I spent Tuesday with a firm that rents out palletizing cells to mills, feed plants and cement packers. They want a four-axis palletizing robot arm on its own pedestal, with a pneumatic gripper for filled bags. A hire lasts from a week to a season. The machines are craned on and off lorries, run two shifts, and are set up by people who have never seen them before.

What they need:

- 400 kg at the tool face, because some hirers fit their own grippers. The face must be ISO 9409-1-125-6-M10.
- Our gripper takes 25 kg paper bags, 394 mm wide, 520 mm long and 110 to 160 mm thick. A bag stays level throughout, and must not drop at a stop or a mains failure.
- Bags set down anywhere from 1.3 to 2.5 m from the base's turning axis, from an empty pallet 150 mm off the floor to the top of a 2.0 m stack, over at least 320° round the base.
- 70°/s on the three main axes and 180°/s on gripper rotation, which their stored programs assume.
- Floor space within 1.4 m square, bolted to concrete. At most 2,600 kg with the gripper.
- Dusty halls, up to 40 °C. Supply is 400 V three-phase and air at 5 to 6 bar.
- Their controllers stand apart and must unplug for transport.
- Six months in the yard without power, and it still knows its position.
- Used inside a fenced cell, to ISO 10218.

They would take about 300 a year. It is a middle-priced machine: it has to earn its hire, but nobody pays for show.

On our side we have machining, gear cutting, sheet metal, welding, painting and assembly, with outside foundries, forges, moulders, heat treaters, spring makers and electronics houses.

The designer's answer:

**The arm's big motors stay at the shoulder**

I start from the places where a bag must go. The gripper hangs deep: from the wrist pivot it is 168 mm to the tool face, 107 through a spool and 484 to the underside of the fingers, 759 in all. I put the shoulder 1,720 mm above the floor and 390 out from the turning axis, with a lower arm of 1,220, an upper arm of 1,300 and 260 from wrist pivot to gripper axis. At 2.5 m radius, with the lower arm leaned 28° and the upper arm 10° up, the fingers stand at 1,720 + 1,077 + 226 − 759 = 2,264 mm. The empty pallet at that radius needs 76° of lean and the upper arm 59° down.

The load is 3,920 N. On a level upper arm it gives 3,920 × 1.3 = 5.1 kN m, and about 6.0 with the arm and wrist. At the lower arm I estimate 11.4 kN m with all that hangs on the elbow.

The plain layout puts the third axis's motor and reducer at the elbow. They weigh 97 kg, which adds 97 × 9.81 × 1.22 = 1.2 kN m at the shoulder. The link that this saves gives back only a part, and I have little to spare there. So J2 and J3 face each other across the shoulder, and J3 turns a 500 mm crank that tilts the upper arm through a rear link.

J2 still needs help. A counterweight on a 0.6 m tail would weigh 4,600 / (9.81 × 0.6) = 780 kg and break the mass limit. Three nested steel springs in a can do it, and they have no gas charge to lose in the yard. With the lower arm level they give 56 N/mm × 318 mm = 17.8 kN on a lever of 259 mm, or 4.6 kN m. That leaves 6.8 kN m. The worst lean is about 67°, where the springs take only 3.1 of 10.5 kN m and leave 7.4 for a drive that holds 7.5.

J2 and J3 each have the same bought cycloidal reducer of 257:1 and 40 N m servo: 40 × 257 × 0.75 = 7.7 kN m, with the reducer setting 7.5. At 70°/s the motor runs at 2,998 of its 3,000 rpm. The reducer bears 7.5 kN m only at a mean of 5 rpm, and 5.4 at 15, so full load at full speed is for a second at a time.

J1 uses the same motor, through gears of 32 and 128 teeth and a hollow 62:1 reducer. With 400 kg at 3.15 m, some 4,000 kg m², and perhaps 1,900 more for arms and rotor, its peak of 12,250 N m reaches 70°/s in 0.6 s.

**Iron where it is stiff, aluminium where it hangs**

At 300 a year, sand castings suit the big shapes. Welded boxes would each need jigging and stress relief, and die-casting tools of this size would never pay. The castings have 1.5° of draft, walls of mostly 14 mm, and raised pads where a cutter goes. Legs and table are grey iron; turret, lower arm, crank and links are ductile iron. The upper arm is A356 at some 61 kg. In iron it would gain about 100 kg, and that alone would use up J2's reserve.

The rear link works near its dead point when the arms are stretched: 6.0 kN m / (0.5 × sin 18°) = 39 kN, and 87 kN at J3's peak of 13.5 kN m. It must bow round the hubs, so the pull is about 110 mm off its section's middle. An I-section 150 deep and 54 wide then sees roughly 36 MPa, and 80 at the peak. Its roller bearings bear 190 kN at rest. The pins are hardened 42CrMo4 and lie in forks, held at both ends. A trunnion on the lower arm runs in the crank's hub, so both reducers' bearings share the link's pull.

**A level bag without a fifth motor**

A driven wrist would have to hold 3,920 × 0.26 = 1.0 kN m, with another motor at the far end. Two rods and a V-shaped lever do it with no power. The lever's legs are 550 long and stand 28° above level, which keeps both loops 18° from their dead points. The worst rod pull from the load is 1.02 / (0.55 × sin 18°) = 6.0 kN.

J4 turns the tool face through gears of 27 and 83 teeth and a hollow 31:1 reducer, 95:1 in all. At the motor's rated 3,000 rpm that gives 18,000 / (31 × 83 / 27) = 189°/s, where 26 and 84 teeth would stop at 179.7. A 400 kg tool 1.2 m square has 96 kg m², and the peak of 1,750 N m brings it to 180°/s in 0.17 s.

**Holding a soft bag**

Suction leaks on dusty paper, and squeezing the sides bursts seams. I carry the bag from below on sixteen steel fingers, eight a side, on two jaws that swing 60°. A press plate holds it from above and has travel for bags 100 to 180 mm thick. The side guides set from 377 to 401 mm apart.

At 6 bar the press gives 1,510 N, and the bag at 2 g another 490, so 1,000 N a side. All of that at the fingertips, 80 mm inside the jaw's axis, turns it with 80 N m. The cylinder holds 1,400 N × 91 mm = 127 N m. The valves are bistable and a check valve traps the air, so a power cut leaves the jaws shut. The gripper's plates are laser-cut: aluminium for the frame, steel for levers and arms.

**Cables, and life on hire**

The bundle rises through J1's hollow. Its 1,270 mm of free torsion cable take 180° of twist, or 142° a metre. The wrist's cables run inside both arms. J4 turns 270° each way, too much for the short lead there, so a rotary union with a slip ring feeds the gripper.

The controller connects to the pedestal by three different plugs, and the air by a hose. The big motors draw up to 18 A at rated torque. Their 40 A contacts, derated to 0.6 for a full frame at 40 °C, bear 24. Four C cells keep the encoders' counts, in a case of their own behind a hatch, so they are changed with the controller on.

The build goes upward. Floor plate, cabinet, legs and table come first, then the turret on its reducer. Crank and lower arm hang between the cheeks while the shoulder reducers slide in from outside. Upper arm, rear link, wrist and rods follow. The balancer is closed in a press and hung with the arm upright, and the bench-built gripper follows, before the rotary union and the last covers.

For service, each reducer has a nipple on one side and a drain on the other. The shims that preload elbow and wrist lie outside the seals, and jacking threads free the trunnions. The gripper comes off with six M10 screws, one plug and one hose. Guides on the table keep a crane's slings from sliding.

**Against the customer's list**

- 400 kg: not met until the lower arm's drum is stronger, then to be tested. That J2's drive holds it isn't shown: it needs 7.4 of its 7.5 kN m at the worst lean, and the masses are estimates. The parts must be weighed and the sum redone; if it comes out higher, the balancer needs stiffer springs.
- Bag places from 1.3 to 2.5 m: met, with 2,264 mm of height at the outer radius against 2,000. At 1.3 m the fingers stand at 2,232 mm with the lower arm 31° back and the upper arm 10° up, and at 141 with them 72° forward and 113° down.
- 320° round the base: met, 360°. No hard stop is fitted to J1; the table has threads for a user's blocks.
- Speeds: J1's 70°/s is met, at 2,893 of 3,000 rpm, and so is J4's 180°/s, with 189 at its motor's rated speed. J2 and J3 reach their 70°/s at 2,998 rpm, but with 400 kg J2 then needs up to 7,400 / (257 × 0.75) = 38 N m, for about a second at a time, so the motor's torque at that speed is to be had from its maker, and both are to be tested under load.
- Floor space: met, 1,240 mm square. The pull on its eight M20 anchors is to be worked out for the hirer's concrete.
- Mass: about 2,290 kg by estimate; to be weighed.
- Bags: met for width and thickness, and for length, with fingers under 445 of the 520 mm. Levelling follows from the rods' geometry; holding at a stop is to be tested, and so is how long the trapped air lasts in a mains failure.
- Tool face: met, with an 80 mm pilot and six M10 on 125.
- Unplugging the controller: met, with three plugs and a hose.
- Supply: met, with 400 V motors, and jaws that hold 127 N m at 5 bar against 80.
- Craning: not shown. The folded machine's centre of gravity and the slings' run past the arms must be worked out before a trial lift.
- Set-up by newcomers: no plug fits another's socket; the rest is to be tried with such people.
- Six months without power: about 7.5 Ah at under 1 mA gives some 10 months; to be tested.
- Heat, dust and two-shift life: to be tested, the twisting cable first. The shoulder reducers' life is to be worked out from a cycle's mean torque and speed.
- ISO 10218: to be assessed with the controller and fence. Links and jaws have no guards of their own.
- Price: not costed.

The spot I trust least is the lower arm's drum, cut away to let crank and cables pass. Its corner has a 35 mm radius, and I estimate ±160 MPa there when J1 swings 400 kg at peak torque. That is where the strain gauges go. Common ductile iron bears about ±200 MPa on a smooth test bar and clearly less under a cast skin, and a crack there would drop the arm with its load. So the drum needs a thicker wall and a wider radius at that corner, to be worked out against the room that crank and cables need.

I haven't put the stronger drum into the model that follows. It must be in before release.

design.py (build123d, millimetres) builds the pieces and their assembly, and ends with product, the parts list, where each made piece names the folder of its shop programs. Its other words: bodies: what moves as one, the first standing still; joins: how the copies of a body hold; joints: a tree, each at 0 in the pose drawn; stops: copies that meet at the end of a range; loops: pins that close a linkage; couples: gears, screws, belts and cables; springs: their two ends; order: each copy with the way it comes from, and how far; show: about six seconds of the product at work; stands: false if it is held, hung or bolted down; mounted: what a wall, door or bench holds; yearly: how many are made in a year; spec: the ratings, loads, sizes and flows of such a product; drives: what moves each axis; tools: tool points with their payload; unit: two parts of one bought reducer or screw; harnesses: wires and cables with their ends, holds and runs, cut to length; tolerances: datums, sizes and fits that matter, by piece. Part 1 of 5:

FILE: design.py
"""Four-axis palletizing robot for 400 kg on its pedestal, with a pneumatic bag gripper."""
from collections import defaultdict
from contextlib import contextmanager
from math import acos, atan2, cos, degrees, hypot, pi, radians, sin, sqrt, tan

from build123d import *


# ---- Axes and links. Links lie along X with their pivots along Z, which points to the balancer's side.
SHOULDER_HEIGHT, SHOULDER_OFFSET = 1720, 390
LOWER_ARM, UPPER_ARM, CRANK, LEVER = 1220, 1300, 500, 550
WRIST_OFFSET, FLANGE_DROP = 260, 168
TAIL_KINK, LEVER_RISE = 3, 28
J1_POSE, J3_POSE = 14, -45
ARM_PLANE, LINK_PLANE, ROD_PLANE, BALANCER_PLANE = -35, -47, -248, 275

# ---- Foundry and screw practice
DRAFT, WALL, BACKLASH = 1.5, 14, 0.12
EDGE_BREAK = 0.4  # on cut edges that a hand meets
DOWEL_FLOAT, DOWEL_PLAY = 0.5, 0.02  # the second dowel of a pair lies in a slot: its room each way along it, and across it
BALL_FIT, ROLLER_FIT, CONE_FIT, SPIGOT_PLAY = 0.01, 0.02, -0.02, 0.1  # journals k5, m6 and g6; the reducers' spigots
O_RING, O_RING_LEAD = 2, 2.7  # the cord, and the chamfer at a spigot that squeezes it
PITCH = {3: 0.5, 4: 0.7, 5: 0.8, 6: 1, 8: 1.25, 10: 1.5, 12: 1.75, 16: 2, 20: 2.5}
FINE_PITCH, GLAND_PITCH = {10: 1, 12: 1.25, 16: 1.5}, 1.5
PORT, PORT_THREAD, DRAIN_D, DRAIN_RING = 10, 10, 8, 10  # grease ports M10 x 1; the drains' bore and their O-rings'
TAP_DRILL = {3: 2.5, 4: 3.3, 5: 4.2, 6: 5, 8: 6.8, 10: 8.5, 12: 10.2, 16: 14, 20: 17.5}
CLEAR = {3: 3.4, 4: 4.5, 5: 5.5, 6: 6.6, 8: 9, 10: 11, 12: 13.5, 16: 17.5, 20: 22}
HEAD = {3: 5.5, 4: 7, 5: 8.5, 6: 10, 8: 13, 10: 16, 12: 18, 16: 24, 20: 30}  # ISO 4762
CLINCH = {5: (6.4, 8.7, 2), 6: (8.7, 11, 4)}  # clinch nuts: shank, body, height
SOCKET = {3: 2.5, 4: 3, 5: 4, 6: 5, 8: 6, 10: 8, 12: 10, 16: 14, 20: 17}

# ---- Pedestal; heights from the floor
FLOOR_PLATE, FLOOR_T = 1240, 25.4
TABLE_HALF, TABLE_CORNER, TABLE_UNDER, TABLE_TOP, TABLE_BOSS = 480, 330, 1145, 1230, 1242
LEG_OUTER, LEG_INNER, LEG_HALF = 705, 565, 72
LEG_HEAD_SCREWS, LEG_FOOT_SCREWS, LEG_SCREW_SPAN = (410, 520), (595, 675), 64  # M16
FOOT_HALF, FOOT_T, FOOT_LEDGE, FOOT_SCREW_SPAN = 115, 36, 78, 190

# ---- J1; heights from the shoulder line
J1_FACE, J1_FLANGE_TOP, J1_DOME, J1_MOTOR_PAD = -387, -350, -262, -235
J1_CASE_D, J1_CASE_H, J1_SPIGOT, J1_CARRIER_D = 520, 75, 440, 420
J1_CASE_PCD, J1_CARRIER_PCD, J1_GEAR_PCD = 490, 340, 142
J1_MODULE, J1_PINION_TEETH, J1_GEAR_TEETH, J1_GEAR_WIDTH, J1_MOTOR_ANGLE = 2.5, 32, 128, 25, 147
J1_TUBE, J1_TUBE_BORE, J1_SEAL = 110, 95.25, (110, 130, 12)
J1_DRAIN = 130, 240  # radius and angle
J1_RIM_D, J1_RIM_FOOT, J1_STOP_PCD = 452, 7, 590  # the table's rim is cut clear of the case's screw heads

# ---- Shoulder; depths run outward from the inner face of a cheek
CHEEK_R, CHEEK_T, NEAR_CHEEK, FAR_CHEEK = 208, 95, 135, -113
REDUCER_D, REDUCER_SPIGOT, REDUCER_PILOT, OUTPUT_D = 370, 320, 300, 284
REDUCER_SEAT, REDUCER_BACK, OUTPUT_FACE = 37, 67, -20
RING_SCREWS, RING_PCD, OUTPUT_SCREWS, OUTPUT_PCD = 24, 345, 12, 220
PLATE_T, PLATE_BOSS_D, PLATE_BOSS_H, PLATE_H = 18, 284, 44, 58
DRUM_R, BEAM_HALF, ARM_HOLES, ARM_HOLE_D = 205, 113, (317, 537, 757), 100
CUTAWAY_ROOT = 35  # the radius at which the drum's cutaway runs into its full ring
STOP_R, STOP_ANGLE, STOP_SPAN, PAD_D, PAD_H = 257, -79, 80, 56, 12
REAR_STOP_R, REAR_STOP_ANGLE, REAR_STOP_Z, REAR_STRIKER_ANGLE = 240, 215, 97, 77
FAR_WEB_TOP, CRANK_STOP_RISE = -108, 11  # the crank's pad meets the top of the turret's far web at this rise of the upper arm
CRANK_STOP_R, CRANK_LUG_ROOT, CRANK_LUG_H = 350, -50, 69  # the pad's lever, and its lug on the crank's far flank
DRAIN_R, CARRIER_DRAIN, DRUM_DRAIN, CRANK_DRAIN = 126, 15, -45, 105  # old grease leaves on the output side, at these angles
DRUM_WEB, STUB_FLANGE, STUB_FLANGE_T, STUB_PCD, STUB_SPIGOT = (24, 54), 130, 18, 104, 70  # the trunnion between lower arm and crank

# ---- Motors: flange and its thickness, spigot, screw circle, screw, body length, cover length, shaft, shaft length, key, end screw, power plug
BIG_MOTOR = dict(flange=174, foot=18, spigot=114.3, pcd=200, screw=12, body=255, cover=56, shaft=35, reach=79, key=10, end=12, plug=40)
SMALL_MOTOR = dict(flange=130, foot=12, spigot=110, pcd=145, screw=8, body=152, cover=42, shaft=24, reach=55, key=8, end=8, plug=23)

# ---- Elbow and wrist pivots; bearings are bore, outside, width
ELBOW_BEARING, WRIST_BEARING, EYE_BEARING, JAW_BEARING = (80, 125, 29), (65, 100, 23), (40, 80, 30.2), (25, 52, 15)
CUP_WIDTH, GREASE_RING_T = {ELBOW_BEARING: 22, WRIST_BEARING: 17.5}, 0.3  # ISO 355
ELBOW_SEAL, WRIST_SEAL, LEVER_SEAL, SEAL_PRESS = (95, 125, 12), (78, 100, 10), (72, 90, 8), 0.3  # DIN 3760
ELBOW_HALF, FORK_INNER, FORK_OUTER, FORK_R, CROTCH = 85, 90, 135, 88, 1040
ELBOW_SHANK, ELBOW_FLANGE, ELBOW_PCD = ELBOW_SEAL[0], 150, 126
ELBOW_BOSS, ELBOW_BARREL, ELBOW_CORE = (196, 50), 136, 108  # inside the upper arm: each cup's boss, the barrel between them, and its cored bore
CABLE_SLOT_HALF, CABLE_SLOT_END = 34, 30  # the slot under that barrel, and the radius at its ends
NOSE_HALF, WRIST_NEAR, WRIST_FAR = 73, 122, -215
WRIST_SHANK, WRIST_FLANGE, WRIST_PCD, WRIST_EAR, WRIST_CAP_D = WRIST_SEAL[0], 128, 104, 45, 150
WRIST_BRIDGE, WRIST_ROOT = (-72, -12), 20  # the bridge from both ears to the gear housing, and the radius in the fork's corners
LEVER_NEAR, LEVER_FAR, LEVER_HUB = -295, -340, -236
SHIM = 0.46  # nominal; the fitter picks the gauge that preloads the tapered rollers
ELBOW_NECK, ELBOW_PILOT, TIE_SCREW, TIE_SUNK = 70, 8, (20, 180), 21  # the elbow's shaft runs through to the far ear, and is screwed to the lever's trunnion

# ---- Rod eyes; heights from the face that carries the pin
EYE_R, EYE_W, EYE_GAP, EYE_LIP, EYE_LIP_D, CAP_D = 52, 52, 7, 5, 71, 90
PIN_SHANK, PIN_GRIP, PIN_COLLAR, PIN_FLANGE, PIN_FLANGE_T, PIN_PCD = 36, 40, 50, 92, 14, 70
KEEPER_D, KEEPER_T, KEEPER_SPAN = 46, 5, 18
HORN_R, HORN_COVER_D, HORN_PCD = 68, 116, 98

# ---- Eyes of the rear link, which pulls 40 kN at full reach and 87 kN at J3's peak torque
LINK_BEARING, LINK_FILLET, LINK_COLLAR = (55, 90, 46), 0.8, 66
LINK_EYE_R, LINK_EYE_W, LINK_HALF = 58, 58, 27
LINK_LIP, LINK_LIP_D = 6, 82
LINK_BOW, LINK_FLANGE, LINK_WEB = (35, 185), 22, 20  # both edges from the line of the pins; 40 kN lengthen the link by 0.3
TAIL_HALF, TAIL_GAP, TAIL_POCKET = 60, 32, 5  # tail and crank are forks: outer and inner face of an ear, and the keeper's pocket
TAIL_TIP, TAIL_PRESS, LINK_SPACER = 40, (0.06, 0.045), (62, 7)  # the pin's thin end, its fits in the far and the near ear, and the ring beside its bearing

# ---- J4; heights from the wrist pivot
J4_FACE, J4_TOP, J4_MOTOR_PAD, J4_CASE_D, J4_CASE_H, J4_SPIGOT, J4_CASE_PCD = -77, -4, 6, 230, 66, 184, 208
J4_MODULE, J4_PINION_TEETH, J4_GEAR_TEETH, J4_GEAR_WIDTH, J4_GEAR_PCD = 2, 27, 83, 20, 80
J4_TUBE, J4_TUBE_BORE, J4_SEAL, FLANGE_SPIGOT = 55, 47.625, (55, 72, 8), 70
UNION_D, UNION_COLLAR, UNION_NECK, UNION_SCREWS = 56, 66, (53, 2, 14), ([-55], (-12, 12))  # the tube's neck: diameter, and heights over the housing
J4_DRAIN = 64, 90  # radius and angle
FLANGE_D, FLANGE_T, FLANGE_PCD, FLANGE_PILOT = 160, 22, 125, 80  # ISO 9409-1-125-6-M10
PILOT_ZONE, DOWEL_ZONE = 0.03, 0.02  # position tolerances on flange and spool
CARRIER_SCREWS = 12, 102, 15  # count, circle and first angle of the flange's own M8 screws

# ---- Balancer; heights from the shoulder line
BALANCER_PIN, CAN_BOTTOM, CAN_TOP, CAN_D, CAN_WALL, CAN_END = 265, 353, 1135, 279.4, 6.35, 28
CAN_PCD, CAN_SCREWS, ROD_D, ROD_EYE_W = 260, 12, 50.8, 86
CAN_BORE, CAN_RING_H, CAN_RING_SPIGOT = 244, 22, 8  # the rings that are welded to both ends of the shell
GUIDE_D, GUIDE_BORE, GUIDE_LENGTH, GUIDE_BUSH, WIPER = 100, 76.2, 275, (80, 30), (60.3, 5)
SPRING_LENGTH, SPRING_PRELOAD, SPRING_STEP = 667, 25, 5  # taken off, the piston's screw rests on the head 2 further on
# Outside, wire, active coils: 56 N/mm together and 20 kN at full stroke, each at 470 MPa; peened, ends ground, the middle one left-hand
SPRINGS = {"Outer": (240, 23, 9.5), "Middle": (184, 18, 12.5), "Inner": (138, 13.5, 17)}

# ---- Gripper; x across the bag, y along it, heights from the top of its plate
SPOOL_D, SPOOL_H, SPOOL_FLANGE, SPOOL_PCD, SPOOL_PILOT = 150, 107, 186, 168, FLANGE_PILOT - 0.05
DECK_X, DECK_Y, DECK_T = 500, 550, 12.7
END_PLATE_Y, PLATE_19 = 150, 19.05
JAW_X, JAW_Z, JAW_SWING, JAW_LEVER, JAW_SHAFT, JAW_ARM_Y = 150, -229, 60, 100, 31.75, 93
BAR, BAR_LENGTH, BAR_X, BAR_Z = 38.1, 550, 235, -291
FINGERS, FINGER_PITCH, FIRST_FINGER, FINGER_D, FINGER_Z, FINGER_REACH, FINGER_BEND = 8, 62, -186, 11.112, -478, 165, 30
CYLINDER_PIVOT, CYLINDER_SQUARE, CYLINDER_LENGTH = (-62, -119), 75, 232  # ISO 15552, bore 63
TRUNNION_SPAN, TRUNNION_PIN, TRUNNION_PLAY = 90, 20, 0.5  # its mount MT4: TM and TL, and the play at each shoulder
CYLINDER_Y = END_PLATE_Y + PLATE_19 + TRUNNION_PLAY + TRUNNION_SPAN / 2
PRESS_BOSS = 35, 4  # ISO 15552, bore 40: B and VA
RAIL_X, RAIL_ENDS, RAIL_H, STRAP_Y = 213, (-165, 285), 92, (-55, 135)
RAIL_SLOT, GUIDE_FLARE = 12, (-410, 40, 25)  # each guide is set to the bag; height, length and angle of its lead-in
TRUNNION_BUSH, LEVER_BUSH = (20, 25, 12), (16, 20, 12)
CLEVIS, JAW_LEVER_T = (16.3, 32), 15.88  # slot and width of the clevis ISO 8140 M16 x 1.5
BAG, PRESS_STROKE, PRESS_DIP, PRESS_Y = (394, 520, 150), 80, 50, 120  # the dip is the stroke that is left: bags 100 to 180 thick are held
BOX, BOX_SEAM, LID_H, BOX_AT, VALVES_AT = (130, 174), 64, 25, (160, -123), (-150, 175)
BOX_WALL, BOX_CORNER, BOX_POSTS, GASKET = 6, 8, 14, (2, 1.6)  # the gasket free and squeezed


# ======== Modelling aids ========
ON = (Align.CENTER, Align.CENTER, Align.MIN)
OVER = Rot(180, 0, 0)
UPRIGHT = Rot(-90, 0, 0)  # in a link's side view: Z turned to point up


def polar(r, angle):
    return r * cos(radians(angle)), r * sin(radians(angle))


def spot(at, normal):
    """A place on a face, its Z along the face's outward normal."""
    return Location(Plane(at, z_dir=normal))


def ring(place, count, pcd, start=0):
    return [place * Pos(*polar(pcd / 2, start + 360 * k / count)) for k in range(count)]


def grid(place, xs, ys):
    return [place * Pos(x, y) for x in xs for y in ys]


def both(v):
    return -v, v


def belt(circles, inset=0):
    """The outline that runs anticlockwise round circles (x, y, r), tangent to each; a negative r is a hollow."""
    rings = [(Vector(x, y), r - inset) for x, y, r in circles]
    if len(rings) == 1:
        return Face(Wire.make_circle(rings[0][1], Plane(rings[0][0])))
    pairs = list(zip(rings, rings[1:] + rings[:1]))
    normals = [degrees(atan2((b - a).Y, (b - a).X) - acos((r - s) / (b - a).length)) for (a, r), (b, s) in pairs]
    edges = []
    for k, ((a, r), (b, s)) in enumerate(pairs):
        start, end = normals[k - 1], normals[k]
        sweep = (end - start) % 360 if r > 0 else -((start - end) % 360)
        edges.append(Edge.make_three_point_arc(*(a + Vector(polar(r, start + sweep * f)) for f in (0, 0.5, 1))))
        edges.append(Edge.make_line(a + Vector(polar(r, end)), b + Vector(polar(s, end))))
    return Face(Wire(edges))


def corners(points):
    """The circles that round the corners (x, y, r) of an anticlockwise polygon."""
    circles = []
    for before, (x, y, r), after in zip(points[-1:] + points[:-1], points, points[1:] + points[:1]):
        a, b = ((Vector(p[:2]) - Vector(x, y)).normalized() for p in (before, after))
        centre = Vector(x, y) + (a + b) * (r / abs(a.cross(b).Z))
        circles.append((centre.X, centre.Y, r if a.cross(b).Z < 0 else -r))
    return circles


def oblong(x0, x1, y0, y1, r):
    return corners([(x0, y0, r), (x1, y0, r), (x1, y1, r), (x0, y1, r)])


def slab(circles, z0, z1, edge=0, inset=0, draft=DRAFT):
    """A cast prism from z0 to z1, drafted away from the parting plane z = 0, its outer edges rounded."""
    foot = min(max(0, z0), z1)
    with BuildPart() as part:
        for z in (z for z in (z0, z1) if z != foot):
            half = Solid.extrude_taper(belt(circles, inset), (0, 0, abs(z - foot)), draft)
            if edge:
                half = half.fillet(edge, half.faces().sort_by(Axis.Z)[-1].edges())
            add(Pos(0, 0, foot) * (half if z > foot else half.mirror(Plane.XY)))
    return part.part


def plan(stations, blend, inset=0):
    """The room between two flanks, from stations (x, lower z, upper z) whose kinks are blended."""
    rim = [(x, z + inset) for x, z, _ in stations] + [(x, z - inset) for x, _, z in reversed(stations)]
    kinks = [(*p, 1 if p[0] in (stations[0][0], stations[-1][0]) else blend) for a, p, b in zip(rim[-1:] + rim, rim, rim[1:] + rim[:1])
             if abs((Vector(p) - Vector(a)).cross(Vector(b) - Vector(p)).Z) > 1e-6]
    return Solid.extrude(Plane.XZ.offset(-1000) * belt(corners(kinks)), (0, -2000, 0))


def limb(circles, stations, edge, inset=0, blend=100):
    """A cast link: its side outline with draft, between the flanks of its plan, with the long edges rounded."""
    reach = max(max(-z0, z1) for _, z0, z1 in stations) + 5
    with BuildPart() as part:
        add(slab(circles, -reach, reach, inset=inset))
        add(plan(stations, blend, inset), mode=Mode.INTERSECT)
        if edge:
            flanks = [e for f in part.faces() if abs(f.normal_at().Z) > 0.3 for e in f.edges()]
            fillet([e for e in flanks if flanks.count(e) == 1], edge)
    return part.part


def recess(circles, face, depth, edge=6):
    """The sand that forms a shallow pocket in the flank at height face."""
    with BuildPart() as part:
        sand = slab(circles, -depth - 1, 0, edge, draft=8) if face > 0 else slab(circles, 0, depth + 1, edge, draft=8)
        add(Pos(0, 0, face + (1 if face > 0 else -1)) * sand)
    return part.part


def turned(profile):
    """A solid of revolution about Z through corners (diameter, z) or (diameter, z, chamfer)."""
    points = []
    for before, corner, after in zip(profile[-1:] + profile, profile, profile[1:] + profile[:1]):
        here = Vector(corner[0] / 2, 0, corner[1])
        points += [here + (Vector(p[0] / 2, 0, p[1]) - here).normalized() * corner[2] for p in (before, after)] if len(corner) > 2 else [here]
    return Solid.revolve(Face(Wire.make_polygon(points)), 360, Axis.Z)


def rod(d, z0, z1, place=Pos()):
    return place * Pos(0, 0, z0) * Solid.make_cylinder(d / 2, z1 - z0)


def block(x0, x1, y0, y1, z0, z1):
    return Pos(x0, y0, z0) * Solid.make_box(x1 - x0, y1 - y0, z1 - z0)


def cut(*shapes):
    add(list(shapes), mode=Mode.SUBTRACT)


CUTS = []  # the hole table for the machinist: kind, places, size, depth, lead-in


def bore(place, d, depth, lead=1):
    """A seat with its lead-in chamfer."""
    CUTS.append(("seat", [place], d, depth, lead))
    cut(place * turned([(0, -depth), (d, -depth), *[(d, -lead), (d + 2 * lead, 0)] * (lead > 0), (d + 2 * lead, 0.5), (0, 0.5)]))


def drilled(places, d, depth, kind="hole"):
    """A plain "hole", "thread" or "reamed" hole right through, a "blind hole", or a flat-bottomed "counterbore"."""
    CUTS.append((kind, places, d, depth, 0))
    cut(*(rod(d, -depth, 3, place) for place in places))


def dowel_pair(first, second, d, depth):
    """A reamed hole that locates, and a slot in line with it that only clocks."""
    drilled([first], d, depth, "reamed")
    along = (second.position - first.position).normalized()
    place = Location(Plane(second.position, x_dir=along, z_dir=Plane(second).z_dir))
    CUTS.append(("dowel slot", [place], d + DOWEL_PLAY, depth, 0))
    extrude(place * belt([(x, 0, (d + DOWEL_PLAY) / 2) for x in both(DOWEL_FLOAT)]), depth, dir=-Plane(place).z_dir, mode=Mode.SUBTRACT)


def counterbored(places, size, depth, sunk):
    CUTS.extend([("hole", places, CLEAR[size], depth, 0), ("counterbore", places, HEAD[size] + 2, sunk, 0)])
    cut(*(place * turned([(0, -depth), (CLEAR[size], -depth), (CLEAR[size], -sunk), (HEAD[size] + 2, -sunk), (HEAD[size] + 2, 3), (0, 3)]) for place in places))


def tapped(places, size, depth):
    """Blind threads, drilled three pitches deeper."""
    CUTS.append(("blind thread", places, size, depth, 0))
    floor = -depth - 3 * PITCH[size]
    cut(*(place * turned([(0, floor), (TAP_DRILL[size], floor), (TAP_DRILL[size], -depth), (size, -depth), (size, 3), (0, 3)]) for place in places))


def grease_ports(places, depth):
    """Fine threads for nipples and plugs, whose tap drill goes on as the grease's way."""
    CUTS.append(("port", places, PORT, depth, 0))
    way = PORT - FINE_PITCH[PORT]
    cut(*(place * turned([(0, -depth - 0.3 * way), (way, -depth), (way, -PORT_THREAD), (PORT, -PORT_THREAD), (PORT, 3), (0, 3)]) for place in places))


def drain_mouth(place, depth=0):
    """Where a reducer's drain goes on into the piece on its output: the seat of an O-ring, and the way down to a port."""
    drilled([place], DRAIN_RING + 2 * O_RING, 0.75 * O_RING, "counterbore")
    if depth:
        drilled([place], DRAIN_D, depth, "counterbore")


def eye_seat(place, bearing=EYE_BEARING, width=EYE_W, lip=EYE_LIP, lip_d=EYE_LIP_D):
    """The bearing seat of a rod eye, from the cap's side, down to its lip."""
    bore(place, bearing[1], width - lip)
    drilled([place * Pos(0, 0, -width) * OVER], lip_d, lip)


def seat_depth(bearing, seal):
    """A tapered roller bearing lies between a grease ring on the seat's floor and a lip seal in its mouth."""
    return bearing[2] + seal[2] + 1


def motor_screws(place, motor):
    return ring(place, 4, motor["pcd"], 45)


def gear_outline(module, teeth):
    """Involute spur teeth of 20 degrees, the first on +X."""
    pitch = module * teeth / 2
    base, root, tip = pitch * cos(radians(20)), pitch - 1.25 * module, pitch + module

    def half_tooth(r):
        roll = acos(base / max(r, base))
        return degrees((pi * module / 2 - BACKLASH) / (2 * pitch) + tan(radians(20)) - radians(20) - tan(roll) + roll)

    foot, edges = max(root, base), []
    for middle in (360 * k / teeth for k in range(teeth)):
        for side in (-1, 1):
            edges.append(Edge.make_three_point_arc(*(polar(r, middle + side * half_tooth(r)) for r in (foot, (foot + tip) / 2, tip))))
            if foot > root:
                edges.append(Edge.make_line(*(polar(r, middle + side * half_tooth(r)) for r in (root, foot))))
        edges.append(Edge.make_three_point_arc(*(polar(tip, middle + f * half_tooth(tip)) for f in (-1, 0, 1))))
        edges.append(Edge.make_line(polar(root, middle + half_tooth(root)), polar(root, middle + 360 / teeth - half_tooth(root))))
    return Face(Wire(edges))


# ======== Castings. Each has an outer body, with stock on its machined faces for the pattern, and a room that its core forms. ========
# ---- Pedestal leg: X outward from J1, Y up from the floor
LEG_HEAD = [spot((r, TABLE_UNDER, z), (0, 1, 0)) for r in LEG_HEAD_SCREWS for z in both(LEG_SCREW_SPAN / 2)]
LEG_FOOT = [spot((r, FLOOR_T + FOOT_T, z), (0, 1, 0)) for r in LEG_FOOT_SCREWS for z in both(FOOT_SCREW_SPAN / 2)]


def leg_body(stock=0):
    with BuildPart() as part:
        add(slab(corners([(LEG_INNER, -60, 30), (LEG_OUTER, -60, 30), (LEG_OUTER, 930, 300), (590, 1230, 30), (235, 1230, 24), (470, 1010, 400), (LEG_INNER, 800, 400)]), *both(LEG_HALF), 18))
        add(slab(oblong(LEG_INNER + 4, LEG_OUTER - 4, -40, FLOOR_T + FOOT_T + 6, 6), *both(FOOT_HALF)))
        add(block(0, 800, FLOOR_T - stock, TABLE_UNDER + stock, -130, 130), mode=Mode.INTERSECT)
    return part.part


def leg_room():
    """The channel, open toward the middle of the pedestal."""
    return slab(corners([(480, 62, 20), (LEG_OUTER - WALL, 62, 20), (LEG_OUTER - WALL, 927, 286), (621, 1108, 20), (270, 1108, 20), (480, 790, 200)]), *both(LEG_HALF - WALL), 10)


def make_leg():
    with BuildPart() as part:
        add(leg_body())
        cut(leg_room())
        cut(*(block(0, 800, FLOOR_T + FOOT_T, 100, *sorted((side * FOOT_LEDGE, side * 130))) for side in both(1)))
        tapped(LEG_HEAD, 16, 24)
        drilled(LEG_FOOT, CLEAR[16], FOOT_T)
    return part.part


# ---- Table: z = 0 is the top of its plate
TABLE_DEPTH, BOSS_H = TABLE_TOP - TABLE_UNDER, TABLE_BOSS - TABLE_TOP
DIAGONALS = [Rot(0, 0, 45 + 90 * k) for k in range(4)]
TABLE_LEG_SCREWS = [p for turn in DIAGONALS for p in grid(turn, LEG_HEAD_SCREWS, both(LEG_SCREW_SPAN / 2))]
SLING_PLACES = [Pos(-435, 250) * Rot(0, 0, 180), Pos(-172, 435) * Rot(0, 0, 90), Pos(435, 150), Pos(250, 435) * Rot(0, 0, 90)]
SLING_SCREWS = [Pos(-45, 0), Pos(-18, 0)]
TABLE_HUB, TABLE_DRAIN = Pos(0, 0, -30) * OVER, Pos(*polar(*J1_DRAIN))
CABLE_BRACKET_SCREWS = grid(Pos(0, 0, -TABLE_DEPTH) * OVER, both(225), both(22))
DOG_PLACES = [Pos(-250, 425), Pos(425, 10) * Rot(0, 0, -90)]
DOG_SCREWS = grid(Pos(), both(25), [0])


def table_body(stock=0):
    octagon = corners([(p.X, p.Y, 40) for p in (Vector(TABLE_HALF, y).rotate(Axis.Z, 90 * k) for k in range(4) for y in both(TABLE_CORNER))])
    under = Pos(0, 0, -TABLE_DEPTH - 5)
    with BuildPart() as part:
        add(slab(octagon, 2 - TABLE_DEPTH, 0, 4))
        cut(under * slab(octagon, 0, 62, 8, inset=22, draft=2))
        fillet(part.faces().sort_by(Axis.Z)[0].inner_wires()[0].edges(), 4)  # inside the skirt's foot
        ribs = [slab([(200, 0, 12), (reach, 0, 12)], 10 - TABLE_DEPTH, -10, 4) for reach in (555, 458)]
        pads = [slab(oblong(r - 24, r + beyond, -58, 58, 12), -TABLE_DEPTH - stock, -10) for r, beyond in zip(LEG_HEAD_SCREWS, (24, 46))]
        add([turn * shape for turn in DIAGONALS for shape in (ribs[0], Rot(0, 0, 45) * ribs[1], *pads)])
        add([slab([(0, 0, 228)], 6 - TABLE_DEPTH, -10, 4), *(slab(oblong(x - 15, x + 15, -40, 40, 12), -TABLE_DEPTH - stock, -10) for x in both(225))])
        add([slab([(0, 0, J1_CARRIER_D / 2 + 22)], 0, BOSS_H + 6 + stock), slab(oblong(-466, -366, -295, -95, 12), 0, BOSS_H, 3)])  # and a pad for transport gear
        cut(under * slab([(0, 0, 205)], 0, TABLE_DEPTH + 7 + TABLE_HUB.position.Z, 6, draft=3), Pos(0, 0, BOSS_H + 6 + stock) * slab([(0, 0, J1_CARRIER_D / 2 - 4)], -6, 0, draft=10))
        add([place * slab([(0, 0, 17)], TABLE_HUB.position.Z - stock, -10) for place in (*ring(Pos(), 12, J1_CARRIER_PCD, 15), TABLE_DRAIN)])
    return part.part


def make_table():
    with BuildPart() as part:
        add(table_body())
        cut(rod(J1_CASE_PCD, J1_RIM_FOOT, 30) - rod(J1_RIM_D, J1_RIM_FOOT, 30))
        bore(Pos(0, 0, BOSS_H + 6), J1_CARRIER_D, 6)
        bore(Pos(0, 0, BOSS_H), J1_TUBE, 30)
        drilled([Pos(0, 0, BOSS_H)], 102, 41)
        drilled(ring(Pos(0, 0, BOSS_H), 12, J1_CARRIER_PCD, 15), CLEAR[16], BOSS_H - TABLE_HUB.position.Z)
        drain_mouth(TABLE_DRAIN * Pos(0, 0, BOSS_H))
        grease_ports([TABLE_DRAIN * TABLE_HUB], 50)
        counterbored(TABLE_LEG_SCREWS, 16, TABLE_DEPTH, 16)
        tapped([place * screw for place in SLING_PLACES for screw in SLING_SCREWS], 12, 16)
        tapped([place * screw for place in DOG_PLACES for screw in DOG_SCREWS], 12, 16)
        tapped(CABLE_BRACKET_SCREWS, 8, 16)
        drilled(ring(Pos(), 24, J1_STOP_PCD, 7.5), 16, 29, "thread")  # for the blocks that limit J1 to a user's cell
    return part.part


# ---- Turret: origin on the shoulder line, X forward, Y up
J1_AXIS = Pos(-SHOULDER_OFFSET, 0) * UPRIGHT
J1_CENTRES = J1_MODULE * (J1_PINION_TEETH + J1_GEAR_TEETH) / 2
J1_MOTOR = J1_AXIS * Pos(*polar(J1_CENTRES, -J1_MOTOR_ANGLE), J1_MOTOR_PAD)
TURRET_SOLE = J1_AXIS * Pos(0, 0, J1_FACE) * OVER
TURRET_SCREW_ANGLES = (60, 90, -60, -90)
TURRET_SCREWS = [J1_AXIS * Pos(*polar(J1_CASE_PCD / 2, a), J1_FLANGE_TOP) for a in TURRET_SCREW_ANGLES]
LEDGE_HALF, LEDGE_R = 16, 9.525
CHEEKS = Pos(0, 0, NEAR_CHEEK), Pos(0, 0, FAR_CHEEK) * OVER
BALANCER_LUG = Pos(0, BALANCER_PIN, BALANCER_PLANE - ROD_EYE_W / 2 - EYE_GAP - PIN_FLANGE_T)
ANCHOR_FACE = -170
ANCHOR_COLUMNS = -378, -282
ANCHOR_SCREWS, ANCHOR_DOWELS = ([(x, y) for x in ANCHOR_COLUMNS for y in rows] for rows in ((-232, -148), [-190]))
STOP_FACE = Rot(0, 0, STOP_ANGLE) * Pos(STOP_R, 0) * UPRIGHT
STOP_PLACES = grid(STOP_FACE, [0], both(STOP_SPAN / 2))
REAR_STOP_LUG = Rot(0, 0, REAR_STOP_ANGLE) * Pos(REAR_STOP_R, 0, REAR_STOP_Z)
REAR_STOP = REAR_STOP_LUG * UPRIGHT * OVER
BRIDGE_SEAT, BRIDGE_SCREWS = J1_AXIS * Pos(0, -20, J1_DOME), ([92], both(16))
WEB_CLIP = Pos(-305, -240, 192) * Rot(0, 0, 90)
TURRET_NIPPLE, TURRET_VENT = Pos(J1_MOTOR.position.X, -300, 182), J1_AXIS * Pos(75, 60, J1_DOME)  # grease in, and air out at the first filling
DOME_EDGE, TURRET_GATE = -73, 273


def cheek_shapes():
    """Outline, and the heights between which it stands, for each part of the two cheeks."""
    leg = [(0, 0, CHEEK_R), (-215, -345, 16), (-135, -345, 16)]
    near_web = corners([(-120, -355, 20), (-120, 20, 20), (-185, 20, 20), (-235, -160, 90), (-425, -205, 40), (-425, -355, 20)])
    far_web = corners([(-120, -355, 20), (-120, 20, 20), (-185, 20, 20), (-215, FAR_WEB_TOP, 50), (-425, FAR_WEB_TOP, 40), (-425, -355, 20)])
    lug = [(0, BALANCER_PIN, 52), (-40, 160, 35), (40, 160, 35)]
    return [(leg, NEAR_CHEEK, NEAR_CHEEK + CHEEK_T), (near_web, NEAR_CHEEK, 192), (lug, NEAR_CHEEK, BALANCER_LUG.position.Z - 4),
            (leg, FAR_CHEEK - CHEEK_T, FAR_CHEEK), (far_web, ANCHOR_FACE + 5, FAR_CHEEK)]


def rear_stop_lug():
    return REAR_STOP_LUG * Pos(0, 0, -31) * Solid.extrude(belt(oblong(-29, 33, 0, 35, 4)), (0, 0, 115))


def turret_body(stock=0):
    motor = J1_MOTOR.position
    nose = [(STOP_FACE * Pos(r, 0)).position for r in (50, -36)]
    with BuildPart() as part:
        add([slab(outline, z0, z1, 7) for outline, z0, z1 in cheek_shapes()])
        add([rod(d, -400, top + 9, J1_AXIS) & slab(oblong(-700, 0, J1_FACE + 1, top, 20), -290, 290, draft=1.1) for d, top in ((550, J1_FLANGE_TOP + 9), (390, J1_DOME - 2))])  # foot flange, gear dome
        add([rod(J1_CASE_D, J1_FACE, J1_FACE + 15, J1_AXIS),
             slab(oblong(-460, -278, -290, J1_DOME + 6.5, 10), -82, 82, 4),
             slab(corners([(-160, -360, 8), (-126, -360, 12), (-20, -250, 10), (-52, -250, 8)]), FAR_CHEEK - 20, NEAR_CHEEK + 20),  # front wall
             slab(corners([(-140, -358, 12), (-100, -358, 40), (nose[0].X, nose[0].Y, 12), (nose[1].X, nose[1].Y, 12), (-40, -238, 12)]), -84, 84, 6),  # nose for the J2 stops
             *(Rot(0, 0, STOP_ANGLE) * prism(oblong(DRUM_R + 7, DRUM_R + 35, -28, -4, 4), z - 12, z + 12) for z in both(64)),  # and the lugs on its top
             slab(oblong(-124, -72, -398, -368, 9), -80, 80, 4), slab(oblong(-122, -66, -392, -345, 9), -42, 42, 4),  # lug for the stops that a user may fit to limit J1
             slab(oblong(motor.X - 72, motor.X + 78, -365, J1_MOTOR_PAD - 8, 22), -18, TURRET_NIPPLE.position.Z, 14),  # motor tower and its pad
             slab(oblong(motor.X - 92, motor.X + 92, J1_MOTOR_PAD - 28, J1_MOTOR_PAD + 10, 11), -8, motor.Z + 92, 4),
             slab([(0, BALANCER_PIN, 47)], 170, BALANCER_LUG.position.Z + stock),
             slab(oblong(-405, -255, -254, -122, 20), ANCHOR_FACE - stock, ANCHOR_FACE + 20),
             slab(oblong(-125, -75, -240, -200, 4), NEAR_CHEEK + CHEEK_T - 2, NEAR_CHEEK + CHEEK_T + 3),  # pad for the vernier
             slab(oblong(-310, -298, -352, -256, 5), 185, 204, 3),  # rib on the near web
             slab(oblong(88, 112, 150, 205, 6), FAR_CHEEK - 66, FAR_CHEEK - 42),  # zero mark of J3
             rear_stop_lug()])
        cut(STOP_FACE * block(-60, 70, -6, 6, -8, 10))  # groove between the two pads
    return part.part


def turret_gear_room():
    with BuildPart() as part:
        add([rod(344, J1_FACE - 40, J1_DOME - 22, J1_AXIS), rod(100, -112, 40, J1_MOTOR), rod(J1_TUBE + 8, -300, J1_DOME + 40, J1_AXIS)])
        add(block(J1_MOTOR.position.X - 50, -500, -338, J1_DOME - 24, 0, J1_MOTOR.position.Z))
    return part.part


def turret_pockets():
    """The reducer bores, and the pockets that core out the cheeks' legs, the nose and the lug."""
    leg = corners([(-205, -335, 12), (-165, -335, 12), (-25, -205, 12), (-125, -160, 190), (-195, -70, 10)])
    return [*(cheek * shape for cheek in CHEEKS for shape in (rod(REDUCER_SPIGOT - 8, -1, CHEEK_T), rod(REDUCER_D + 6, REDUCER_SEAT + 4, CHEEK_T + 30))),
            slab(leg, NEAR_CHEEK - 1, NEAR_CHEEK + 42, 6) - rear_stop_lug(), slab(leg, FAR_CHEEK - 42, FAR_CHEEK + 1, 6), slab([(0, BALANCER_PIN - 12, 24)], NEAR_CHEEK - 1, NEAR_CHEEK + 40, 6),
            slab(corners([(-70, -325, 10), (25, -292, 10), (8, -205, 10), (-70, -205, 10)]), -60, 60, 5)]


def make_turret():
    with BuildPart() as part:
        add(turret_body())
        cut(turret_gear_room(), *turret_pockets())
        split(bisect_by=Plane.XY.offset(TURRET_GATE), keep=Keep.BOTTOM)  # flat where the gates are cut off
        cut(J1_MOTOR * block(-100, 100, -100, 125, 0, 20), J1_AXIS * Pos(0, 0, J1_DOME) * Solid.extrude(belt(oblong(DOME_EDGE, 122, -105, 105, 20)), (0, 0, 40)))
        for cheek in CHEEKS:
            drilled([cheek * Pos(0, 0, CHEEK_T)], REDUCER_D + 12, CHEEK_T - REDUCER_SEAT, "counterbore")
            bore(cheek * Pos(0, 0, REDUCER_SEAT), REDUCER_SPIGOT, REDUCER_SEAT + 1)
            drilled(ring(cheek * Pos(0, 0, REDUCER_SEAT), RING_SCREWS, RING_PCD), 12, REDUCER_SEAT, "thread")
        bore(TURRET_SOLE, J1_SPIGOT, 8, O_RING_LEAD)
        tapped(ring(TURRET_SOLE, 12, J1_CASE_PCD, 15), 16, 29)
        for screw in TURRET_SCREWS:  # ledges for the screw heads
            x, y, z = screw.position
            extrude(Pos(0, 0, z - 15 * z / abs(z)) * belt([(x + end, y + LEDGE_R, LEDGE_R) for end in both(LEDGE_HALF)]), 90, dir=(0, 0, z), mode=Mode.SUBTRACT)
        drilled(TURRET_SCREWS, CLEAR[16], J1_FLANGE_TOP - J1_FACE)
        bore(J1_MOTOR, BIG_MOTOR["spigot"], 8, O_RING_LEAD)
        tapped(motor_screws(J1_MOTOR, BIG_MOTOR), 12, 20)
        bore(J1_AXIS * Pos(0, 0, J1_DOME), J1_SEAL[1], J1_SEAL[2])
        tapped(grid(BRIDGE_SEAT, *BRIDGE_SCREWS), 8, 11)
        bore(BALANCER_LUG, EYE_BEARING[0], 18)
        tapped(ring(BALANCER_LUG, 6, PIN_PCD), 8, 18)
        tapped([Pos(x, y, ANCHOR_FACE) * OVER for x, y in ANCHOR_SCREWS], 16, 28)
        drilled([Pos(x, y, ANCHOR_FACE) * OVER for x, y in ANCHOR_DOWELS], 16, FAR_CHEEK - ANCHOR_FACE, "reamed")
        tapped([*STOP_PLACES, REAR_STOP], 8, 16)
        tapped([WEB_CLIP], 6, 12)
        grease_ports([TURRET_NIPPLE, TURRET_VENT], 30)
    return part.part


# ---- Motor plate: z = 0 lies on the reducer's flange
def motor_plate_body(stock=0):
    half = BIG_MOTOR["flange"] / 2 + 4
    with BuildPart() as part:
        add(Pos(0, 0, -stock) * slab([(0, 0, REDUCER_D / 2 + 1)], 0, PLATE_T + 3 + stock))
        add(slab([(0, 0, REDUCER_PILOT / 2 + 8)], 0, PLATE_T + 10, 5))
        add(slab([(0, 0, PLATE_BOSS_D / 2)], 0, PLATE_BOSS_H, 8))
        add(slab(oblong(*both(half), *both(half), 16), 0, PLATE_H + stock))
        cut(motor_plate_room())
    return part.part


def motor_plate_room():
    return Pos(0, 0, -4) * slab([(0, 0, 130)], -25, 34, 5, draft=3) + slab([(0, 0, 36)], 0, 90)  # for the output screws


GREASE_PORTS = [Pos(*polar(114, a), PLATE_BOSS_H) for a in (70, -70)]


def make_motor_plate():
    with BuildPart() as part:
        add(motor_plate_body())
        cut(rod(REDUCER_D + 10, PLATE_T, PLATE_H) - rod(REDUCER_PILOT + 20, PLATE_T, PLATE_H))
        bore(OVER, REDUCER_PILOT, 8, O_RING_LEAD)
        bore(Pos(0, 0, PLATE_H), BIG_MOTOR["spigot"], 8, O_RING_LEAD)
        drilled([Pos(0, 0, PLATE_H)], 80, 30)
        drilled(ring(Pos(0, 0, PLATE_T), RING_SCREWS, RING_PCD), CLEAR[12], PLATE_T)
        tapped(motor_screws(Pos(0, 0, PLATE_H), BIG_MOTOR), 12, 20)
        grease_ports(GREASE_PORTS, 18)
    return part.part


# ---- Lower arm: X from shoulder to elbow, Y to the rear
J2_OUTPUT = NEAR_CHEEK + OUTPUT_FACE - ARM_PLANE
DRUM_ENDS = -66, J2_OUTPUT + 14
FORK_FACES = Pos(LOWER_ARM, 0, FORK_OUTER), Pos(LOWER_ARM, 0, -FORK_OUTER) * OVER
STUB_SEAT = Pos(0, 0, DRUM_WEB[0]) * OVER
DRUM_MOUTH, DRUM_PORT = Pos(*polar(DRAIN_R, DRUM_DRAIN), J2_OUTPUT), Rot(0, 0, DRUM_DRAIN) * spot((DRUM_R - 3.5, 0, J2_OUTPUT - 10), (1, 0, 0))
ARM_STOP = Pos(930, -122.2, -118) * Rot(0, 0, 7.2) * Rot(90 + DRAFT, 0, 0)
LINK_STOP = Pos(742, 75.55, -62) * Rot(0, 0, 1.3) * Rot(-90 - DRAFT, 0, 90)  # the tail's far ear meets it as the arms open
BEAM = [(0, -21, 109), (880, 70, 200), (LOWER_ARM, 0, FORK_R), (680, 1076, -1000)]
BEAM_FOOT = [(-150, -62, BEAM_HALF), (208, -62, BEAM_HALF), (262, *both(BEAM_HALF)), (760, *both(BEAM_HALF)), (885, -152, BEAM_HALF)]
BEAM_PLAN = [*BEAM_FOOT, (985, -152, BEAM_HALF), (1070, -131, 131), (1350, -131, 131)]
LOWER_TIE_BARS, TIE_SPUR = (Pos(400, -5, 50), Pos(825, -5)), 50


def tie_bar(place):
    """A bar cast across an arm's hollow, with a headed spur that the cables are tied to."""
    return place * (block(-9, 9, -8, 8, -150, 150) + block(0, TIE_SPUR, -8, 8, -8, 8) + block(TIE_SPUR - 9, TIE_SPUR, -8, 8, -16, 16))


def lower_arm_body(stock=0):
    with BuildPart() as part:
        add(limb(BEAM, BEAM_PLAN, 18, blend=60))
        add(slab([(0, 0, DRUM_R)], *DRUM_ENDS, 5) - Pos(0, 0, DRUM_ENDS[1]) * slab([(0, 0, OUTPUT_D / 2 - 4)], -10, 0, draft=5))
        add(slab(corners([(68, -147, 12), (113, -246, 12), (156, -201, 40), (192, -105, 6)]), -52, 98, 5))  # striker of the J2 stop
        add(Rot(0, 0, REAR_STRIKER_ANGLE) * slab(corners([(170, -85, 6), (268, -32, 12), (268, 0, 8), (190, 0, 6)]), 90, 160, 3))  # and of the rear stop
        add(slab(oblong(228, 292, 40, 66, 6), 90, 128, 2))  # zero mark
        add(slab([(LOWER_ARM, 0, ELBOW_FLANGE / 2 + 8)], *both(FORK_OUTER + stock)))
    return part.part


def lower_arm_openings():
    """The fork's gap, the drum's mouth, its cutaway for crank and cables, and the cored bores."""
    return [slab(oblong(CROTCH, 1360, -170, 130, 24), *both(FORK_INNER), 14), slab([(0, 0, DRUM_R - 20)], -100, J2_OUTPUT - 36, 12),
            slab(corners([(-150, -165, 40), (0, -60, 40), (172, 96, 40), (172, 295, 40), (-260, 295, 40), (-260, -165, 40)]), -100, 100, CUTAWAY_ROOT),
            slab([(0, 0, 80)], 0, DRUM_ENDS[1] + 30), slab([(LOWER_ARM, 0, 45)], *both(FORK_OUTER + 35))]


def lower_arm_holes():
    return [rod(d, -170, rear, Pos(x, 0) * UPRIGHT) for x, d, rear in [*zip(ARM_HOLES, [ARM_HOLE_D] * 3, (130, 130, -60)), (ARM_HOLES[2], 60, 130), (935, 60, -60)]]


def drum_web(stock):
    """Carries the trunnion by which lower arm and crank share their loads between both reducers' bearings."""
    plate = belt([(0, 0, 85), (-135, -155, 10), (150, -260, 10), (215, 85, 10)]) & belt([(0, 0, DRUM_R - 8)])
    web = Pos(0, 0, DRUM_WEB[0] + 2) * Solid.extrude(plate, (0, 0, DRUM_WEB[1] - DRUM_WEB[0] - 2))
    return web + rod(STUB_FLANGE + 4, DRUM_WEB[0] - stock, DRUM_WEB[1]) - rod(STUB_SPIGOT - 10, 0, 60)


def lower_arm_room(stock=0):
    with BuildPart() as part:
        add(limb(BEAM, [*BEAM_FOOT, (965, -152, BEAM_HALF), (1025, -88, 88), (1350, -88, 88)], 8, WALL, 60))
        cut(*map(tie_bar, LOWER_TIE_BARS), *(rod(24, -34, 0, stop) for stop in (ARM_STOP, LINK_STOP)))
        add(lower_arm_openings() + lower_arm_holes())
        cut(drum_web(stock))
    return part.part


def make_lower_arm():
    with BuildPart() as part:
        add(lower_arm_body())
        cut(lower_arm_room())
        bore(Pos(0, 0, DRUM_ENDS[1]), OUTPUT_D, DRUM_ENDS[1] - J2_OUTPUT)
        drilled(ring(Pos(0, 0, J2_OUTPUT), OUTPUT_SCREWS, OUTPUT_PCD), 16, 36, "thread")
        for face in FORK_FACES:
            bore(face, ELBOW_SHANK, FORK_OUTER - FORK_INNER + 1)
            tapped(ring(face, 8, ELBOW_PCD, 22.5), 12, 26)
        bore(STUB_SEAT, STUB_SPIGOT, DRUM_WEB[1] - DRUM_WEB[0] + 1)
        drilled(ring(STUB_SEAT, 6, STUB_PCD), 10, DRUM_WEB[1] - DRUM_WEB[0], "thread")
        tapped([ARM_STOP, LINK_STOP], 8, 24)
        tapped([Pos(358, 52, BEAM_HALF)], 6, 8)  # for the mastering gauge
        drain_mouth(DRUM_MOUTH, 12)
        grease_ports([DRUM_PORT], 80)
    return part.part


# ---- Upper arm: X from elbow to wrist
TAIL_PIN = polar(CRANK, 180 - TAIL_KINK)
TAIL_SEAT, TAIL_FLANKS = Pos(*TAIL_PIN, LINK_PLANE - ARM_PLANE), [LINK_PLANE - ARM_PLANE + z for z in both(TAIL_HALF)]

BOOM = [(0, 0, 110), (345, -96, -205), (1255, -18, 78), (UPPER_ARM, 0, 78), (1200, 101, -58), (265, 140, 160), (-85, 70, 230), (-270, 100, 115), (*TAIL_PIN, LINK_EYE_R), (-280, -100, -180)]
BOOM_PLAN = [(-600, *TAIL_FLANKS), (-300, *TAIL_FLANKS), (-215, -82, 82), (330, -82, 82), (1150, -60, 60), (1450, -60, 60)]
BOOM_SLOPE = -15.8
BOOM_TOP = Pos(500, 240) * Rot(0, 0, BOOM_SLOPE)
BOOM_HOLES = [BOOM_TOP * Pos(290 * k, 0) * UPRIGHT for k in range(3)]
BOOM_PADS = [Pos(0, 300), Pos(195, 300), BOOM_TOP * Pos(165, 0)]
BOOM_PAD_HOLES = [p for pad, span in zip(BOOM_PADS, (50, 50, 32)) for p in grid(pad * UPRIGHT * Pos(0, 0, 5), [0], both(span))]
ELBOW_FACES = Pos(0, 0, ELBOW_HALF), Pos(0, 0, -ELBOW_HALF) * OVER
NOSE_FACES = Pos(UPPER_ARM, 0, NOSE_HALF), Pos(UPPER_ARM, 0, -NOSE_HALF) * OVER
PIVOT_NIPPLES = [Pos(x, 0, z) * Rot(0, 0, angle) * spot((r, 0, 0), (1, 0, 0)) for x, r, angle, half in ((0, 108.5, -125, 69), (UPPER_ARM, 79, 60, 60)) for z in both(half)]
FOLD_STRIKER = Pos(317, 19) * Rot(0, 0, -13.8)  # meets the lower arm's pad as the arms fold
HATCH, HATCH_SCREWS = Pos(32, 191, 82), (both(80), both(70))
UPPER_TIE_BAR, BOOM_CLIP = Pos(140, 162), BOOM_HOLES[2] * Pos(0, -12, -80) * Rot(0, 0, 90)


def upper_arm_body(stock=0):
    with BuildPart() as part:
        add(limb(BOOM, BOOM_PLAN, 13))
        add(slab([(0, 0, 92)], *both(ELBOW_HALF + stock)))
        add(slab([(UPPER_ARM, 0, 80)], *both(NOSE_HALF + stock)))
        add(FOLD_STRIKER * slab(oblong(-21, 21, 0, 175, 10), -146, 10, 4))
        for pad, half in zip(BOOM_PADS, (66, 66, 50)):  # pads for the user's equipment
            add(pad * slab(oblong(-20, 20, -12, 6, 7), *both(half), 3))
    return part.part


def fork_gap(seat, way):
    """The sand between the ears of tail or crank, whose root lies that way along X, and in their bores. It leaves a boss for the spacer."""
    swing = [(125 * way, -62, 40), (-60 * way, 80, 40), (-60 * way, -62, 40)][::way]
    boss = Pos(0, 0, TAIL_GAP + 1) * slab([(0, 0, LINK_SPACER[0] / 2)], -5, 0, draft=10)
    return seat * (slab(swing, *both(TAIL_GAP), 4) - boss + slab([(0, 0, 29)], -TAIL_HALF - 30, 0) + slab([(0, 0, 17)], 0, TAIL_HALF + 30))


def elbow_hub():
    """The bosses of both cups, and the barrel that takes the tapered rollers' thrust from one to the other."""
    with BuildPart() as part:
        add([rod(ELBOW_BOSS[0], -ELBOW_BOSS[1], 0, face) for face in ELBOW_FACES])
        Cylinder(ELBOW_BARREL / 2, 2 * ELBOW_HALF)
        fillet(part.edges(Select.NEW), 10)
    return part.part


def upper_arm_openings():
    """The slot in the hub, where the cables rise in a loop behind the barrel; the oval holes, the hatch, the cored pivot bores and the tail's fork."""
    slot = slab(corners([(-175, 130, 40), (-250, -35, 40), (-160, -150, 40), (150, -150, 40), (0, 0, 40)]), *both(CABLE_SLOT_HALF), CABLE_SLOT_END)
    ovals = [place * Pos(0, 0, -195) * Solid.extrude(belt([(-22, 0, 29), (22, 0, 29)]), (0, 0, 235)) for place in BOOM_HOLES]
    return [slot - elbow_hub(), *ovals,
            slab(oblong(-28, 92, 141, 241, 25), 0, 115), slab([(0, 0, ELBOW_CORE / 2)], -120, 120), slab([(UPPER_ARM, 0, 41)], -100, 100), fork_gap(TAIL_SEAT, 1)]


def upper_arm_room():
    with BuildPart() as part:
        add(limb([*BOOM[:7], (-240, 148, 60), BOOM[-1]], BOOM_PLAN, 6, WALL + 2))
        add(Pos(0, 0, TAIL_SEAT.position.Z) * slab([(-480, 40, 30), (-280, -100, -206), (-225, 140, 30), (-270, 100, 89)], *both(TAIL_GAP - 3), 6))
        cut(elbow_hub(), *(rod(132, -42, 0, face) for face in NOSE_FACES))
        add(upper_arm_openings())
        cut(tie_bar(UPPER_TIE_BAR), BOOM_CLIP * block(-80, 100, -9, 9, -20, 0))
    return part.part


def pin_socket(seat, thickness):
    """The bore of a plain pin, and the pocket for its keeper on the other side."""
    bore(seat, PIN_SHANK, PIN_GRIP + 1)
    drilled([seat * Pos(0, 0, -thickness) * OVER], KEEPER_D + 2, thickness - PIN_GRIP, "counterbore")


def tail_socket(seat):
    """Both ears are bored in line from the far side, and the spacer's boss is faced through the far ear; the near ear has the keeper's pocket."""
    boss = LINK_BEARING[2] / 2 + LINK_SPACER[1]
    bore(seat * Pos(0, 0, -TAIL_HALF) * OVER, LINK_COLLAR, TAIL_HALF + boss)
    bore(seat * Pos(0, 0, boss) * OVER, TAIL_TIP, TAIL_HALF - boss, lead=0)
    drilled([seat * Pos(0, 0, TAIL_HALF)], KEEPER_D + 2, TAIL_POCKET, "counterbore")


def make_upper_arm():
    with BuildPart() as part:
        add(upper_arm_body())
        cut(upper_arm_room())
        for faces, bearing, seal in ((ELBOW_FACES, ELBOW_BEARING, ELBOW_SEAL), (NOSE_FACES, WRIST_BEARING, WRIST_SEAL)):
            for face in faces:
                bore(face, bearing[1], seat_depth(bearing, seal))
                drilled([face], bearing[1] - 9, seat_depth(bearing, seal) + 10, "counterbore")
        tapped(PIVOT_NIPPLES, 6, 9)
        drilled(PIVOT_NIPPLES, TAP_DRILL[6], 46.3)
        tail_socket(TAIL_SEAT)
        drilled(grid(HATCH, *HATCH_SCREWS), 6, 17, "thread")
        tapped(BOOM_PAD_HOLES, 10, 10)
        tapped([BOOM_CLIP], 6, 12)
    return part.part


# ---- Crank: X from the shoulder to its pin; z = 0 is the rear link's plane
CRANK_ANGLE = 180 + J3_POSE - TAIL_KINK
J3_OUTPUT = FAR_CHEEK - OUTPUT_FACE - LINK_PLANE
CRANK_SEAT, CRANK_HUB, CRANK_DISC = Pos(CRANK, 0), 16, 158
CRANK_MOUTH, CRANK_PORT = Pos(*polar(DRAIN_R, CRANK_DRAIN), J3_OUTPUT) * OVER, Rot(0, 0, CRANK_DRAIN) * spot((CRANK_DISC - 0.7, 0, J3_OUTPUT + 18), (1, 0, 0))
CRANK_STOP_LUG = Rot(0, 0, TAIL_KINK - CRANK_STOP_RISE) * Pos(CRANK_STOP_R, -FAR_WEB_TOP - PAD_H, CRANK_LUG_ROOT)
CRANK_STOP = CRANK_STOP_LUG * Rot(-90 - DRAFT, 0, 0) * Pos(0, CRANK_LUG_H - PAD_D / 2)


def crank_body(stock=0):
    stations = [(-100, -48, 14), (215, -48, 14), (350, *both(TAIL_HALF)), (600, *both(TAIL_HALF))]
    with BuildPart() as part:
        add(limb([(20, 60, 75), (190, -15, -75), (CRANK, 0, LINK_EYE_R), (470, 264, -200), (195, 120, 56)], stations, 6))  # the dog-leg clears the lower arm and the cables
        add(CRANK_STOP_LUG * slab(oblong(-34, 34, -34, 0, 6), -CRANK_LUG_H, 0, 3))  # lug for the J3 stop
        fillet(part.edges(Select.NEW), 3)
        add([slab([(0, 0, CRANK_DISC)], J3_OUTPUT - 10, 6, 4), slab([(0, 0, 62)], 0, CRANK_HUB + stock)])
        cut(Pos(0, 0, J3_OUTPUT - 10) * slab([(0, 0, OUTPUT_D / 2 - 4)], 0, 7, draft=5), *crank_cores())
    return part.part


def crank_cores():
    """The hub's bore, and the fork with the hollow in its neck."""
    neck = slab([(270, 83, 22), (440, 8, 17)], -24, 10, 6)
    return [slab([(0, 0, 40)], -90, 45), fork_gap(CRANK_SEAT, -1) + neck]


def make_crank():
    with BuildPart() as part:
        add(crank_body())
        bore(Pos(0, 0, J3_OUTPUT - 10) * OVER, OUTPUT_D, 10)
        tapped(ring(Pos(0, 0, J3_OUTPUT) * OVER, OUTPUT_SCREWS, OUTPUT_PCD), 16, 36)
        drilled([Pos(0, 0, J3_OUTPUT) * OVER], LINK_BEARING[1], CRANK_HUB - J3_OUTPUT + 5, "seat")
        cut(Pos(0, 0, CRANK_HUB - 1) * Solid.make_cone(LINK_BEARING[1] / 2, LINK_BEARING[1] / 2 + 2, 2))
        tail_socket(CRANK_SEAT)
        drain_mouth(CRANK_MOUTH, 20)
        grease_ports([CRANK_PORT], 36)
        tapped([CRANK_STOP], 8, 16)
    return part.part


# ---- Rear link: X from the crank to the tail; an I-beam, bowed to the rear no further than clears the hubs of crank and elbow
def rear_link_body(stock=0):
    inner, outer = LINK_BOW
    low, high = inner + LINK_FLANGE, outer - LINK_FLANGE
    with BuildPart() as part:
        add(slab([(0, 4, 46), (400, inner - 200, -200), (LOWER_ARM - 400, inner - 200, -200), (LOWER_ARM, 4, 46), (LOWER_ARM - 305, outer - 115, 115), (305, outer - 115, 115)], *both(LINK_HALF), 6))
        pocket = corners([(85, -3, 10), (380, low, 150), (598, low, 10), (598, high, 10), (285, high, 90), (62, 59, 10)])
        for outline in (pocket, [(LOWER_ARM - x, y, r) for x, y, r in reversed(pocket)]):
            cut(*(recess(outline, face, LINK_HALF - LINK_WEB / 2, 5) for face in both(LINK_HALF)))
        for x in (0, LOWER_ARM):
            add(slab([(x, 0, LINK_EYE_R)], *both(LINK_EYE_W / 2 + stock)))
    return part.part


def make_rear_link():
    with BuildPart() as part:
        add(rear_link_body())
        for x in (0, LOWER_ARM):
            eye_seat(Pos(x, 0, -LINK_EYE_W / 2) * OVER, LINK_BEARING, LINK_EYE_W, LINK_LIP, LINK_LIP_D)
        drilled([Pos(LOWER_ARM - 120, 73, LINK_HALF)], 10, 2 * LINK_HALF)  # to hang it by
    return part.part


# ---- Levelling rods: X from the elbow lever to the other end
def level_rod_body(length, end_r, stock=0):
    with BuildPart() as part:
        add(slab([(0, 0, 40), (170, -428, -400), (length - 170, -428, -400), (length, 0, 34), (length - 170, 428, -400), (170, 428, -400)], -19, 19, 6))
        cut(*(recess([(95, 0, 15), (length - 95, 0, 15)], face, 10) for face in both(19)))
        fillet([edge for flank in part.faces().filter_by(Axis.Z) for flute in flank.inner_wires() for edge in flute.edges()], 2)
        for x, r in ((0, EYE_R), (length, end_r)):
            add(slab([(x, 0, r)], *both(EYE_W / 2 + stock)))
    return part.part


def make_upper_rod():
    with BuildPart() as part:
        add(level_rod_body(UPPER_ARM, 42))
        eye_seat(Pos(0, 0, EYE_W / 2))
        pin_socket(Pos(UPPER_ARM, 0, EYE_W / 2), EYE_W)
    return part.part


def make_lower_rod():
    with BuildPart() as part:
        add(level_rod_body(LOWER_ARM, EYE_R))
        eye_seat(Pos(0, 0, EYE_W / 2))
        eye_seat(Pos(LOWER_ARM, 0, -EYE_W / 2) * OVER)
    return part.part


# ---- Elbow lever: origin on the elbow, in the middle of its legs
LEVER_PINS = polar(LEVER, LEVER_RISE), polar(LEVER, 180 - LEVER_RISE)
LEVER_HALF, LEVER_PLANE = (LEVER_NEAR - LEVER_FAR) / 2, (LEVER_NEAR + LEVER_FAR) / 2
LEVER_MOUTH, LEVER_SEAT, LEVER_COVER_PCD = Pos(0, 0, -LEVER_HALF) * OVER, 92, 124


def lever_body(stock=0):
    with BuildPart() as part:
        add(slab([(0, 0, 105), (*LEVER_PINS[0], 54), (0, 280, -160), (*LEVER_PINS[1], 54)], *both(LEVER_HALF - 2), 6))
        for angle in (LEVER_RISE, 180 - LEVER_RISE):
            cut(recess([(*polar(170, angle), 60), (*polar(440, angle), 40)], 2 - LEVER_HALF, 20, 8))
        for pin in LEVER_PINS:
            add(slab([(*pin, 47)], 0, LEVER_HALF + stock))
        add(slab([(0, 0, 78)], -LEVER_HALF - stock, LEVER_HUB - LEVER_PLANE + stock))
    return part.part


def make_lever():
    with BuildPart() as part:
        add(lever_body())
        bore(LEVER_MOUTH, WRIST_BEARING[1], LEVER_SEAT)
        bore(Pos(0, 0, LEVER_HUB - LEVER_PLANE), LEVER_SEAL[1], LEVER_HUB - LEVER_FAR - LEVER_SEAT + 1)
        tapped(ring(LEVER_MOUTH, 4, LEVER_COVER_PCD), 8, 16)
        for pin in LEVER_PINS:
            bore(Pos(*pin, LEVER_HALF), EYE_BEARING[0], 18)
            tapped(ring(Pos(*pin, LEVER_HALF), 6, PIN_PCD), 8, 18)
    return part.part


# ---- Anchor bracket of the lower rod: X and Y as on the turret
ANCHOR_HALF = (ANCHOR_FACE - ROD_PLANE - EYE_W / 2 - EYE_GAP) / 2
